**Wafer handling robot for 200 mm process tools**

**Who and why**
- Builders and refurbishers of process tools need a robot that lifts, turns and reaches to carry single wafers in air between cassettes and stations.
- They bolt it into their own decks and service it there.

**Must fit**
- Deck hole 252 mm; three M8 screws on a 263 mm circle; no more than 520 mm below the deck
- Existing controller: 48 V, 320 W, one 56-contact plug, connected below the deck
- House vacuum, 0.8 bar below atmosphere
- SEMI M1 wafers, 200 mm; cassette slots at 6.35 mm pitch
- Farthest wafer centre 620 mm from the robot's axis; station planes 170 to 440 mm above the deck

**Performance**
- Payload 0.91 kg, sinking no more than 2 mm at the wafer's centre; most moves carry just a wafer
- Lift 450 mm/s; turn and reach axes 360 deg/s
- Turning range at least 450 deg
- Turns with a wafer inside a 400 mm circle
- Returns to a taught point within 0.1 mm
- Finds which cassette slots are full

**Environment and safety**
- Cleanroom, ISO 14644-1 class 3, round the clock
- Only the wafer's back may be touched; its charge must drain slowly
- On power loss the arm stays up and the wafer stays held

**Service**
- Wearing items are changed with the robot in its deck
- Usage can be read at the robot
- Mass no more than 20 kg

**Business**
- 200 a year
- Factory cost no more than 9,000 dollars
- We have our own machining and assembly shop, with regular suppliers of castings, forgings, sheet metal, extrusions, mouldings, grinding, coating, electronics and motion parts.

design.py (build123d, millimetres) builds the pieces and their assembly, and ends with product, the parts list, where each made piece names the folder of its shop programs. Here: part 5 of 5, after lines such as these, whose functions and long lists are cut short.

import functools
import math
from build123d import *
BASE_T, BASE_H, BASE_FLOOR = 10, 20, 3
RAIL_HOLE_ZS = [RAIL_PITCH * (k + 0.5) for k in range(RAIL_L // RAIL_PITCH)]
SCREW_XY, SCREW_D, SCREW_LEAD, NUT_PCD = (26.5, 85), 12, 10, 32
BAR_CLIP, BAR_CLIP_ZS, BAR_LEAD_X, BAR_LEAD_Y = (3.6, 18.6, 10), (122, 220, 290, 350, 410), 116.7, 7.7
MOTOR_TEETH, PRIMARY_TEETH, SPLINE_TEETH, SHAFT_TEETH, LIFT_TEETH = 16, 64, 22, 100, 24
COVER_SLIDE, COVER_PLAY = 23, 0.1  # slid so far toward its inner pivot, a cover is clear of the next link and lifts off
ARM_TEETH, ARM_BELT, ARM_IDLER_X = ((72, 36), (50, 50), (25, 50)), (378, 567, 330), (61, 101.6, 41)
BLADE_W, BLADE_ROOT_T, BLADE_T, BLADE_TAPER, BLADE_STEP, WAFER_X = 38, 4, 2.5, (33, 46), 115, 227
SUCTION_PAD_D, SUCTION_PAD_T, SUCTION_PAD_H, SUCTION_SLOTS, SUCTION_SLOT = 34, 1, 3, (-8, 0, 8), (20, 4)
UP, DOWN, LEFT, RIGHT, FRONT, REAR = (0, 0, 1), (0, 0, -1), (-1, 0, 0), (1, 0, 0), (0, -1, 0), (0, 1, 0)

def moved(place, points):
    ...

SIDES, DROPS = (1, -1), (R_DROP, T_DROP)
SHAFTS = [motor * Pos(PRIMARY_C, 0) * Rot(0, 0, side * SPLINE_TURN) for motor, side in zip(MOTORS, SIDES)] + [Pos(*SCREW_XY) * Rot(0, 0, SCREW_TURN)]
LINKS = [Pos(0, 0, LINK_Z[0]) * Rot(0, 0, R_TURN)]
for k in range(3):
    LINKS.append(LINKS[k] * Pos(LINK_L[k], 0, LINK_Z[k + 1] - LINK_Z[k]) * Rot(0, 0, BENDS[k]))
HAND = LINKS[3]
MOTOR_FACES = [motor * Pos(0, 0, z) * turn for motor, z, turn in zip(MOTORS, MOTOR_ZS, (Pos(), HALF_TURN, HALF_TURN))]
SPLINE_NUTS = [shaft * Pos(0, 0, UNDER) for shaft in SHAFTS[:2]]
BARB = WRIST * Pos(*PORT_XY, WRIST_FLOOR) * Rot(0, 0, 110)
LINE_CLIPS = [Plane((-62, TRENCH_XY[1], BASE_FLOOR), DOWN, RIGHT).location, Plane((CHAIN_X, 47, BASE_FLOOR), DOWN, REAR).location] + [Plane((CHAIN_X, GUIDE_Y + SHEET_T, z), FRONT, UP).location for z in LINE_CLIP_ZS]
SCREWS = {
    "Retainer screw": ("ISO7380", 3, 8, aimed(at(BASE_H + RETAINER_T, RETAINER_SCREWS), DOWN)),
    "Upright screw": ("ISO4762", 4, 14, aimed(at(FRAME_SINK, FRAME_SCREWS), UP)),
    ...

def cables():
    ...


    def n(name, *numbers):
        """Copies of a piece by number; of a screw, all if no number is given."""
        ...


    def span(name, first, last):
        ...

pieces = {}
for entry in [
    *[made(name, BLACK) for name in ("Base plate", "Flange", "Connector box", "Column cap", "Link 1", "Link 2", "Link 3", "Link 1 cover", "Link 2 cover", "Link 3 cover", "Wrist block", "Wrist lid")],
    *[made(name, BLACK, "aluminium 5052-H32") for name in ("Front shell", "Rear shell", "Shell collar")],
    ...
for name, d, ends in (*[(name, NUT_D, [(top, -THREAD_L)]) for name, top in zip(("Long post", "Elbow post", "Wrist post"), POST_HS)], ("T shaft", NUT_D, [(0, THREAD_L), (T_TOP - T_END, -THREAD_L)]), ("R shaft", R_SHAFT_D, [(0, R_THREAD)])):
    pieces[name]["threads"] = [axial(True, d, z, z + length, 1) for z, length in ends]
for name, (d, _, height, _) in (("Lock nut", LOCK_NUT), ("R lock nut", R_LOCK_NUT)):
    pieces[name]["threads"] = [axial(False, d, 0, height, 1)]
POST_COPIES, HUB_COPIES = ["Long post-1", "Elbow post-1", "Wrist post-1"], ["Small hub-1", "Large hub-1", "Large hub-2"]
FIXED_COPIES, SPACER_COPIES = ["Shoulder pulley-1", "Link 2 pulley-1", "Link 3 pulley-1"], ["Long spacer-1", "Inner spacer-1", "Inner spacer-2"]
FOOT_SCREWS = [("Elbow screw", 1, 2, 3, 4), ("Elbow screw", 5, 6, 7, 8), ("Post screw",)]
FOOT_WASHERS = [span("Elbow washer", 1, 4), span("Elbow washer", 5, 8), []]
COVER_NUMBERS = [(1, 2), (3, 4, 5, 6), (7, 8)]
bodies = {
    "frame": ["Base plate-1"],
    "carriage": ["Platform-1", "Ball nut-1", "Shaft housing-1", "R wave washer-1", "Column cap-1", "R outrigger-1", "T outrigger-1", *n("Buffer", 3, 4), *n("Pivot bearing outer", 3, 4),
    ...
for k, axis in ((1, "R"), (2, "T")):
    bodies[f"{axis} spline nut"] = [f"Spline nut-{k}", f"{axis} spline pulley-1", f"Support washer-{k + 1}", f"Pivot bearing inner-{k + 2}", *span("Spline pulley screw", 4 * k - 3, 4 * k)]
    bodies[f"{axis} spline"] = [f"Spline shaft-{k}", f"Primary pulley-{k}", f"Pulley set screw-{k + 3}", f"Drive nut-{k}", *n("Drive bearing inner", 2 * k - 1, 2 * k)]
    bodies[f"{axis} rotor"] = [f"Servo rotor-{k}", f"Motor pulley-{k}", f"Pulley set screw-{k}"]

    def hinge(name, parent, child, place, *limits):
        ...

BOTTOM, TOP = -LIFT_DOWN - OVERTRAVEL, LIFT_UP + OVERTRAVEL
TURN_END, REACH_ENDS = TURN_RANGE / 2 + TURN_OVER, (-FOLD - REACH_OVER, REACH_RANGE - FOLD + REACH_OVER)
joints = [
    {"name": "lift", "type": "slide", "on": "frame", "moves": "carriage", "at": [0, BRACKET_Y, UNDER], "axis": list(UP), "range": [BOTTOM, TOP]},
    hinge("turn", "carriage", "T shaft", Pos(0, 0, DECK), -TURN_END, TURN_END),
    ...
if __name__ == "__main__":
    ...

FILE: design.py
    couples = [
        {"follows": "lift screw", "drive": "lift", "ratio": -360 / SCREW_LEAD, "between": ["Ball screw-1", "Ball nut-1"], "unit": True},
        {"follows": "lift rotor", "drive": "lift screw", "ratio": 1, "between": ["Lift motor pulley-1", "Ball screw pulley-1"], "belt": "Lift belt-1"},
        *[{"follows": follows, "drive": drive, "ratio": -ARM_TEETH[k][0] / ARM_TEETH[k][1], "between": [HUB_COPIES[k], FIXED_COPIES[k]], "belt": f"Link {k + 1} belt-1"}
          for k, (follows, drive) in enumerate((("elbow 1", "reach"), ("elbow 2", "elbow 1"), ("wrist", "elbow 2")))],
    ]
    for k, axis, joint in ((1, "R", "reach"), (2, "T", "turn")):
        joints += [hinge(f"{axis} spline nut", "carriage", f"{axis} spline nut", SPLINE_NUTS[k - 1]), hinge(f"{axis} spline", "frame", f"{axis} spline", SHAFTS[k - 1] * Pos(0, 0, BASE_H)),
                   hinge(f"{axis} rotor", "frame", f"{axis} rotor", MOTOR_FACES[k - 1])]
        couples += [{"follows": f"{axis} spline nut", "drive": joint, "ratio": SHAFT_TEETH / SPLINE_TEETH, "between": [f"{axis} spline pulley-1", f"{axis} pulley-1"], "belt": f"Secondary belt-{k}"},
                    {"follows": f"{axis} spline", "drive": f"{axis} spline nut", "ratio": 1, "between": [f"Spline shaft-{k}", f"Spline nut-{k}"]},
                    {"follows": f"{axis} rotor", "drive": f"{axis} spline", "ratio": PRIMARY_TEETH / MOTOR_TEETH, "between": [f"Motor pulley-{k}", f"Primary pulley-{k}"], "belt": f"Primary belt-{k}"}]

    def put(copies, way=UP, travel=40, **words):
        return {"put": [copies] if isinstance(copies, str) else copies, "from": [round(v, 4) for v in way], "travel": travel, **words}

    def drive_in(name, *numbers):
        """A step for each set of screws that go in the same way."""
        sets = {}
        for k in numbers or range(1, len(SCREWS[name][3]) + 1):
            sets.setdefault(tuple(round(v, 4) + 0 for v in Plane(SCREWS[name][3][k - 1]).z_dir), []).append(f"{name}-{k}")
        return [put(copies, way, SCREWS[name][2] + 12) for way, copies in sets.items()]

    def rail_steps(k):
        """The guide blocks are slid down for the screws that they cover."""
        first = len(RAIL_HOLE_ZS) * (k - 1) + 1
        lower, upper = range(first, first + 10), range(first + 10, first + len(RAIL_HOLE_ZS))
        return [*drive_in("Rail screw", *lower), put(n("Rail screw", *upper), FRONT, 20, aside={copy: [0, 0, -150] for copy in n("Guide block", 2 * k - 1, 2 * k)})]

    def bearing(name, *numbers, way=UP, travel=40):
        return put(n(f"{name} inner", *numbers) + n(f"{name} outer", *numbers), way, travel)

    def wound(copy):
        """A slack belt is laid round its pulleys while a shaft's end is free, before its idler or its motor comes."""
        return {"put": [copy], "in_place": "wound"}

    def group(name, first, *steps):
        return {"group": name, "steps": [{"put": [first] if isinstance(first, str) else first}, *steps]}

    def idler_steps(k, way):
        """The roller's flange pushes the slack belt aside as it comes; tension is set last, by the torque on the stud."""
        return [group(f"idler {k}", f"Idler roller-{k}", bearing("Idler", 2 * k, way=DOWN), bearing("Idler", 2 * k - 1, way=DOWN), put(f"Eccentric-{k}"), put(f"Idler washer-{k}", DOWN), *drive_in("Idler screw", k)),
                put(f"@idler {k}", way, 55), put(f"Idler nut-{k}", DOWN, 25)]

    def motor_steps(k, unit, mount, screws, pulley, *path):
        """The motor comes down into its slack belt, and is drawn back along its slots to tension it."""
        return [group(f"motor {k}", unit, put(mount, DOWN, 60), *drive_in(*screws), put(pulley, DOWN, 50), *drive_in("Pulley set screw", k)),
                {"put": [f"@motor {k}"], "path": [list(move) for move in path]}, put(span("Mount washer", 4 * k - 3, 4 * k), DOWN), *drive_in("Mount screw", *range(4 * k - 3, 4 * k + 1))]

    def spline_steps(k, axis):
        """Under the platform: a spline with its pulley and that pulley's bearing."""
        return [put([f"Spline shaft-{k}", f"Spline nut-{k}", f"Spline bearing-{k}"], DOWN, 140), *drive_in("Spline screw", *range(4 * k - 3, 4 * k + 1)),
                put(f"{axis} spline pulley-1", DOWN, 410), *drive_in("Spline pulley screw", *range(4 * k - 3, 4 * k + 1)),
                put(f"Support washer-{k + 1}", DOWN, 390), bearing("Pivot bearing", k + 2, way=DOWN, travel=390), put(n(f"{axis} outrigger post", 1, 2), DOWN)]

    def outrigger_steps(k, axis, *loom_arm):
        idler, *fitting = idler_steps(k, UP)
        return [idler, wound(f"Secondary belt-{k}"), group(f"outrigger {k}", f"{axis} outrigger-1", *fitting), put(f"@outrigger {k}", DOWN, 390), *loom_arm, *drive_in("Outrigger screw", 2 * k - 1, 2 * k)]

    def clip_steps(k, way=UP):
        return [put(f"Loom clip-{k}", way), *drive_in("Loom clip screw", k)]

    def swivel_steps(k):
        """The spool comes with its hose and flat cable, which are fed down the shaft or post ahead of it."""
        return [group(f"spool {k}", f"Swivel spool-{k}", put(f"Swivel seal-{k}"), put(f"Swivel bush-{k}")), put(f"@spool {k}", UP, 55),
                group(f"swivel cap {k}", f"Swivel cap-{k}", put(f"Swivel pipe-{k}"), put(f"Cable joiner-{k}")), put(f"@swivel cap {k}", UP, 55), *drive_in("Swivel screw", k)]

    def cover_steps(k):
        """The cover comes down short of its place, and slides in under the next link."""
        slide = [round(-COVER_SLIDE * v, 4) for v in Plane(LINKS[k - 1]).x_dir]
        return [{"put": [f"Link {k} cover-1"], "path": [slide, [0, 0, 25]]}, put(n("Cover screw", *COVER_NUMBERS[k - 1]), DOWN, 55 if k == 1 else 35)]

    def link_steps(k):
        """With link k in place: its fixed pulley, its belt, the next joint, the idler, and the swivel over its inner pivot."""
        pads = [put(span("Levelling pad", 1, 3))] if k == 3 else []
        foot_washers = [put(FOOT_WASHERS[k - 1], DOWN, 20)] if k < 3 else []
        return [put(FIXED_COPIES[k - 1], UP, 55), put(n("Lock nut", k + 1), UP, 30), wound(f"Link {k} belt-1"), put(POST_COPIES[k - 1], UP, 50), *foot_washers, *drive_in(*FOOT_SCREWS[k - 1]),
                group(f"hub {k}", HUB_COPIES[k - 1], put(f"Hub dowel-{k}"), *pads, bearing("Arm bearing", 2 * k - 1, way=DOWN), put(SPACER_COPIES[k - 1], UP, 50), bearing("Arm bearing", 2 * k)), put(f"@hub {k}", UP, 75),
                *idler_steps(k + 2, UP), *swivel_steps(k)]

    # The carriage is built whole on the bench, so that every screw is driven straight. Motors, board, valve, switches, chain and the body's tensioners are reached with the shells off.
    # Each link has a hose and a flat cable of its own, which are laid in its open tray and plugged at its swivel. The arm is tensioned, phased and levelled when it is finished,
    # and the covers go on last, so any of them comes off again by itself. To change a belt, the joint beyond it is unscrewed from below and lifted out with its nut still tight.
    order = [
        {"put": ["Base plate-1"]}, bearing("Drive bearing", 1, 3, 5), bearing("Drive bearing", 2, 4, 6), put(n("Bearing retainer", 1, 2, 3)), *drive_in("Retainer screw"),
        put(n("Buffer", 1, 2)), put(["Fan-1", "Vacuum valve-1", "Vacuum switch-1", "Earth washer-1"]), put(["Earth tag-1", "Fan guard-1"]), *drive_in("Fan screw"), *drive_in("Valve screw"), *drive_in("Earth screw"),
        put(span("Board standoff", 1, 4)), put("Junction board-1"), *drive_in("Board screw"), put("Clip post-1"), *clip_steps(1), put(n("Line clip", 1, 2)),
        *[step for k in (1, 2) for step in (
            group(f"guide {k}", f"Upright-{k}", put([f"Rail-{k}", *n("Guide block", 2 * k - 1, 2 * k)], FRONT), *rail_steps(k),
                  put(f"Carriage bracket-{k}", FRONT), *drive_in("Block screw", *range(8 * k - 7, 8 * k + 1)), put(n("Frame dowel", 2 * k - 1, 2 * k), DOWN), put(n("Frame dowel", 2 * k + 3, 2 * k + 4))), put(f"@guide {k}"))],
        *drive_in("Upright screw"),
        group("chain guide", "Chain guide-1", put("Chain end-1", FRONT), *drive_in("Chain screw", 1, 2), put(span("Line clip", 3, len(LINE_CLIPS)), REAR)), put("@chain guide", LEFT), *drive_in("Guide screw"),
        group("lift screw", ["Ball screw-1", "Ball nut-1"], put("Ball screw pulley-1", DOWN, 50), *drive_in("Pulley set screw", 6), wound("Lift belt-1")), put("@lift screw", UP, 480),
        *motor_steps(3, ["Lift stator-1", "Lift rotor-1", "Lift brake-1", "Lift encoder-1"], "Motor mount-1", ["Motor screw"], "Lift motor pulley-1", (0, 0, 480)),

        group("platform", "Platform-1", put("Shaft housing-1"), *drive_in("Housing screw"), put(n("Buffer", 3, 4)),
              group("column", "Column half-1", put(n("Column strap", 1, 2), REAR), *drive_in("Strap screw", 1, 4), put("Column half-2", REAR), *drive_in("Strap screw", 2, 3)), put("@column", UP, 360), *drive_in("Column screw"),
              put("Column cap-1", UP, 60), *drive_in("Cap screw"),
              bearing("R bearing", 2), put("R shaft-1", UP, 400), put("R spacer-1", DOWN, 370), put("R wave washer-1", DOWN, 60), bearing("R bearing", 1, way=DOWN, travel=60),
              group("R pulley", "R pulley-1", put("Home flag-1", DOWN)), put("@R pulley", DOWN, 50), put("R lock nut-1", DOWN), *drive_in("Hub set screw"),
              group("T shaft", "T shaft-1", bearing("Pivot bearing", 2), put("Support washer-1"), put("Circlip-1")), put("@T shaft", UP, 430), put("T wave washer-1", DOWN), bearing("Pivot bearing", 1, way=DOWN),
              *spline_steps(1, "R"), *outrigger_steps(1, "R"),
              group("T pulley", "T pulley-1", put("Home flag-2", DOWN), put("Stop pin-1"), put("Stop sleeve-1"), put("Stop ring-1")), put("@T pulley", DOWN), put("Lock nut-1", DOWN), *spline_steps(2, "T"),
              group("loom arm", "Loom arm-1", put(["Cable insert-1", "Lead adapter-1"], DOWN), *clip_steps(2, DOWN), put("Chain end-2", REAR), *drive_in("Chain screw", 3, 4)),
              *outrigger_steps(2, "T", put("@loom arm", DOWN, 390)),
              put(n("Primary pulley", 1, 2), DOWN, 50), *drive_in("Pulley set screw", 4, 5), wound("Primary belt-1"), wound("Primary belt-2")),
        put("@platform", UP, 500), *drive_in("Bracket screw"), *drive_in("Ball nut screw"), put(n("Drive nut", 1, 2, 3), DOWN),
        *[step for k in (1, 2) for step in motor_steps(k, [f"Servo {part}-{k}" for part in ("stator", "rotor", "encoder")], f"Servo mount-{k}", ["Servo screw", *range(4 * k - 3, 4 * k + 1)], f"Motor pulley-{k}", (0, 0, 60), (0, -120, 0))],
        group("connectors", "Connector box-1", put("Rack connector-1", FRONT, 60), *drive_in("Socket screw"), put(n("Guide socket", 1, 2), FRONT), put("Vacuum coupling-1", FRONT, 60), put("Coupling nut-1", REAR), put(n("Box post", 1, 2), DOWN),
              put(n("Home post", 1, 2), REAR), put("Home bracket-1", REAR), *drive_in("Home bracket screw"), put(n("Home switch", 1, 2), REAR), *drive_in("Switch screw", 7, 8, 9, 10)),
        {"put": ["@connectors"], "path": [[0, 0, 30], [0, -120, 0]]}, *drive_in("Box post screw"),
        group("switch bar", "Seam bar-1", put(n("Lift switch", 1, 2, 3), LEFT), *drive_in("Switch screw", *range(1, 7)), put(span("Bar clip", 1, len(BAR_CLIP_ZS)), LEFT)),
        put("@switch bar", RIGHT), put("Seam bar-2", LEFT), *drive_in("Bar screw"),
        group("flange", "Flange-1", put(n("Foam strip", 1, 2)), put("Display-1"), put("Display bezel-1"), *drive_in("Bezel screw"),
              put(n("Upright cleat", 1, 2) + n("Bar cleat", 1, 2), DOWN), *drive_in("Upright cleat screw"), *drive_in("Bar cleat screw")),
        bearing("Top bearing", 1), put("@flange", UP, 360), *drive_in("Upright tie screw"), *drive_in("Bar tie screw"),
        group("link 1", "Link 1-1", put("Stop pin-2", UP, 55), put("Stop sleeve-2", UP, 55)), put("@link 1", UP, 50), *drive_in("Shoulder screw"), *link_steps(1),
        put("Link 2-1"), *drive_in("Hub screw", 1, 2, 3, 4), *link_steps(2), *clip_steps(3),
        put("Link 3-1"), *drive_in("Hub screw", 5, 6, 7, 8), *link_steps(3), put("Wrist washer-1"), put("Lock nut-5"),
        group("blade", "Blade-1", put("Channel strip-1", DOWN), put("Suction pad-1"), *drive_in("Levelling screw")), put("@blade"), put("Blade seal-1"), put("Wrist block-1"), *drive_in("Hub screw", 9, 10, 11, 12),
        put(["Barb elbow-1", "Mapping sensor-1", "Blade tag-1"]), *drive_in("Mapper screw"), *drive_in("Tag screw"), *swivel_steps(4), put("Wrist lid-1"), *drive_in("Lid screw"),
        *[step for k in (1, 2, 3) for step in cover_steps(k)],
        put("Shell collar-1", REAR, 150), put("Shell collar-2", FRONT, 150), put("Front shell-1", FRONT, 150), put("Rear shell-1", REAR, 150), *drive_in("Shell screw"), put("Wafer-1"),
    ]

    # Supply and signals all come from the controller, which fuses each rail, through the 56-way rack connector (8.5 A a contact).
    # 48 V motor phases: lift 2.8 A rated and 8.4 A peak, T and R 2.6 A and 2.9 A, by three orange 4 x 0.34 mm2 leads straight from the controller's amplifiers.
    # 24 V, 0.7 A, by the grey loom to the junction board and its 1.1 A fuse: brake 0.3 A and valve 0.05 A on switched outputs, fan 0.15 A,
    #   and seven sensors on NPN inputs, each by its own lead: three lift switches on one plug, T home and R home on another, vacuum and mapping.
    #   The mapper's lead is round, and rated for cable chains, as far as the carriage; from there it is a high-flex flat cable of four cores.
    #   The brake's coil discharges into a 33 V Zener diode, so it bites in about 15 ms, before the lift has dropped 1 mm.
    # 5 V, 0.5 A, from the board's converter: three encoders, each on an RS-485 pair, the logger and its display.
    # The stop button is on the controller, category 1: the amplifiers brake all axes at their peak, then the brake's output drops and the 48 V is cut. The contactor's
    #   rest contacts close the T and R windings through 2.2 ohm a phase, which brakes these axes on a power failure too, no harder than the belts bear. Without current the valve passes vacuum, so the wafer stays on.
    # The green lead earths the frame through a serrated washer. The mapper's fourth core runs from the board's earthed mounting pad through 1 Mohm to a tag on the
    #   bare root of the blade, so a wafer's charge bleeds off through the dissipative pad that it lies on; the links are bonded to it through their hubs' conductive grease.
    # The fan draws more than the 31 m3/h that the column displaces on its way down, so air enters at the column's gap and at the arm's joints, and leaves under the deck.
    product = {
        "name": "Atmospheric wafer handling robot",
        "yearly": 200,
        "pieces": pieces,
        "bodies": bodies,
        "joins": [["Wafer-1", "Suction pad-1", "rests"],  # in motion the vacuum holds it too, with 17 N
                  ["Channel strip-1", "Blade-1", "glue"], ["Suction pad-1", "Blade-1", "glue"], ["Foam strip-1", "Flange-1", "glue"], ["Foam strip-2", "Flange-1", "glue"],
                  *[[f"Bar clip-{k + 1}", "Seam bar-1", "glue"] for k in range(len(BAR_CLIP_ZS))],
                  *[[f"Line clip-{k + 1}", "Base plate-1" if k < 2 else "Chain guide-1", "glue"] for k in range(len(LINE_CLIPS))], ["Lead adapter-1", "Loom arm-1", "glue"],
                  *[[f"Levelling pad-{k}", "Large hub-2", "glue"] for k in (1, 2, 3)], *[[f"{name}-{k}", f"Swivel cap-{k}", "glue"] for name in ("Swivel pipe", "Cable joiner") for k in (1, 2, 3, 4)],
                  *[[f"Swivel spool-{k}", post, "press"] for k, post in enumerate(["T shaft-1", *POST_COPIES], 1)], *[[f"Swivel bush-{k}", f"Swivel spool-{k}", "press"] for k in (1, 2, 3, 4)],
                  ["Home flag-1", "R pulley-1", "press"], ["Home flag-2", "T pulley-1", "press"], ["Cable insert-1", "Loom arm-1", "press"],
                  ["Stop pin-1", "T pulley-1", "press"], ["Stop pin-2", "Link 1-1", "press"], ["Stop sleeve-1", "Stop pin-1", "press"], ["Stop sleeve-2", "Stop pin-2", "press"],
                  ["Pivot bearing inner-3", "R spline pulley-1", "press"], ["Pivot bearing inner-4", "T spline pulley-1", "press"], ["Top bearing inner-1", "Ball screw-1", "press"],
                  *[[f"Hub dowel-{k + 1}", hub, "press"] for k, hub in enumerate(HUB_COPIES)], *[[f"Idler outer-{k + 1}", f"Idler roller-{k // 2 + 1}", "press"] for k in range(10)],
                  *[[f"Frame dowel-{k}", f"Upright-{upright}", "press"] for k, upright in enumerate((1, 1, 2, 2) * 2, 1)]],
        "joints": joints,
        "couples": couples,
        "followers": [{"joint": "stop ring", "between": ["Stop ring-1", "R outrigger-1"], "pushed": True}],
        "stops": [{"joint": "lift", "at": BOTTOM, "between": ["Carriage bracket-1", "Buffer-1"]}, {"joint": "lift", "at": TOP, "between": ["Buffer-3", "Flange-1"]},
                  *[{"joint": "turn", "at": side * TURN_END, "between": ["Stop sleeve-1", "Stop ring-1"]} for side in SIDES],
                  *[{"joint": "reach", "at": end, "between": ["Stop sleeve-2", "Shoulder pulley-1"]} for end in REACH_ENDS]],
        "drives": [  # lift: 0.32 N m on a 10 mm lead; T and R: 0.29 N m through 18.2 to 1, held by the amplifiers to what the arm's belts bear; the gearing passes 85 to 90%
            {"joint": "lift", "by": ["Lift stator-1", "Lift rotor-1"], "rated": 170, "peak": 500, "speed": 450, "brake": True},
            {"joint": "turn", "by": ["Servo stator-2", "Servo rotor-2"], "rated": 3, "peak": 5, "speed": 360},
            {"joint": "reach", "by": ["Servo stator-1", "Servo rotor-1"], "rated": 3, "peak": 5, "speed": 360, "with": "turn"}],
        "tools": [{"on": "Suction pad-1", "at": list(moved(HAND, [(WAFER_X, 0, SUCTION_PAD_H)])[0]), "payload_kg": 0.91}],
        "cables": cables(),
        "order": order,
        "show": [
            {"move": {"lift": 15}, "seconds": 0.4}, {"move": {"reach": 75}, "seconds": 1}, {"move": {"turn": -130, "lift": -200}, "seconds": 1.3}, {"move": {"reach": -25}, "seconds": 1},
            {"move": {"lift": -215}, "seconds": 0.4}, {"move": {"reach": 75}, "seconds": 0.9}, {"move": {"turn": 0, "lift": 0}, "seconds": 1.2}, {"move": {"reach": 0}, "seconds": 0.8}],
        "stands": False,
        "mounted": ["Flange-1"],
        "spec": {"grams": 15500, "volts": 48, "watts": 320,
                 "flows": [{"of": "air", "bar": 0.8, "in": list(moved(HAND, [(WAFER_X, 0, (BLADE_T + SUCTION_PAD_H) / 2)])[0]), "out": list(moved(BARB, [(6, 0, 4.5)])[0])}]},  # suction, from the pad to the hose
    }
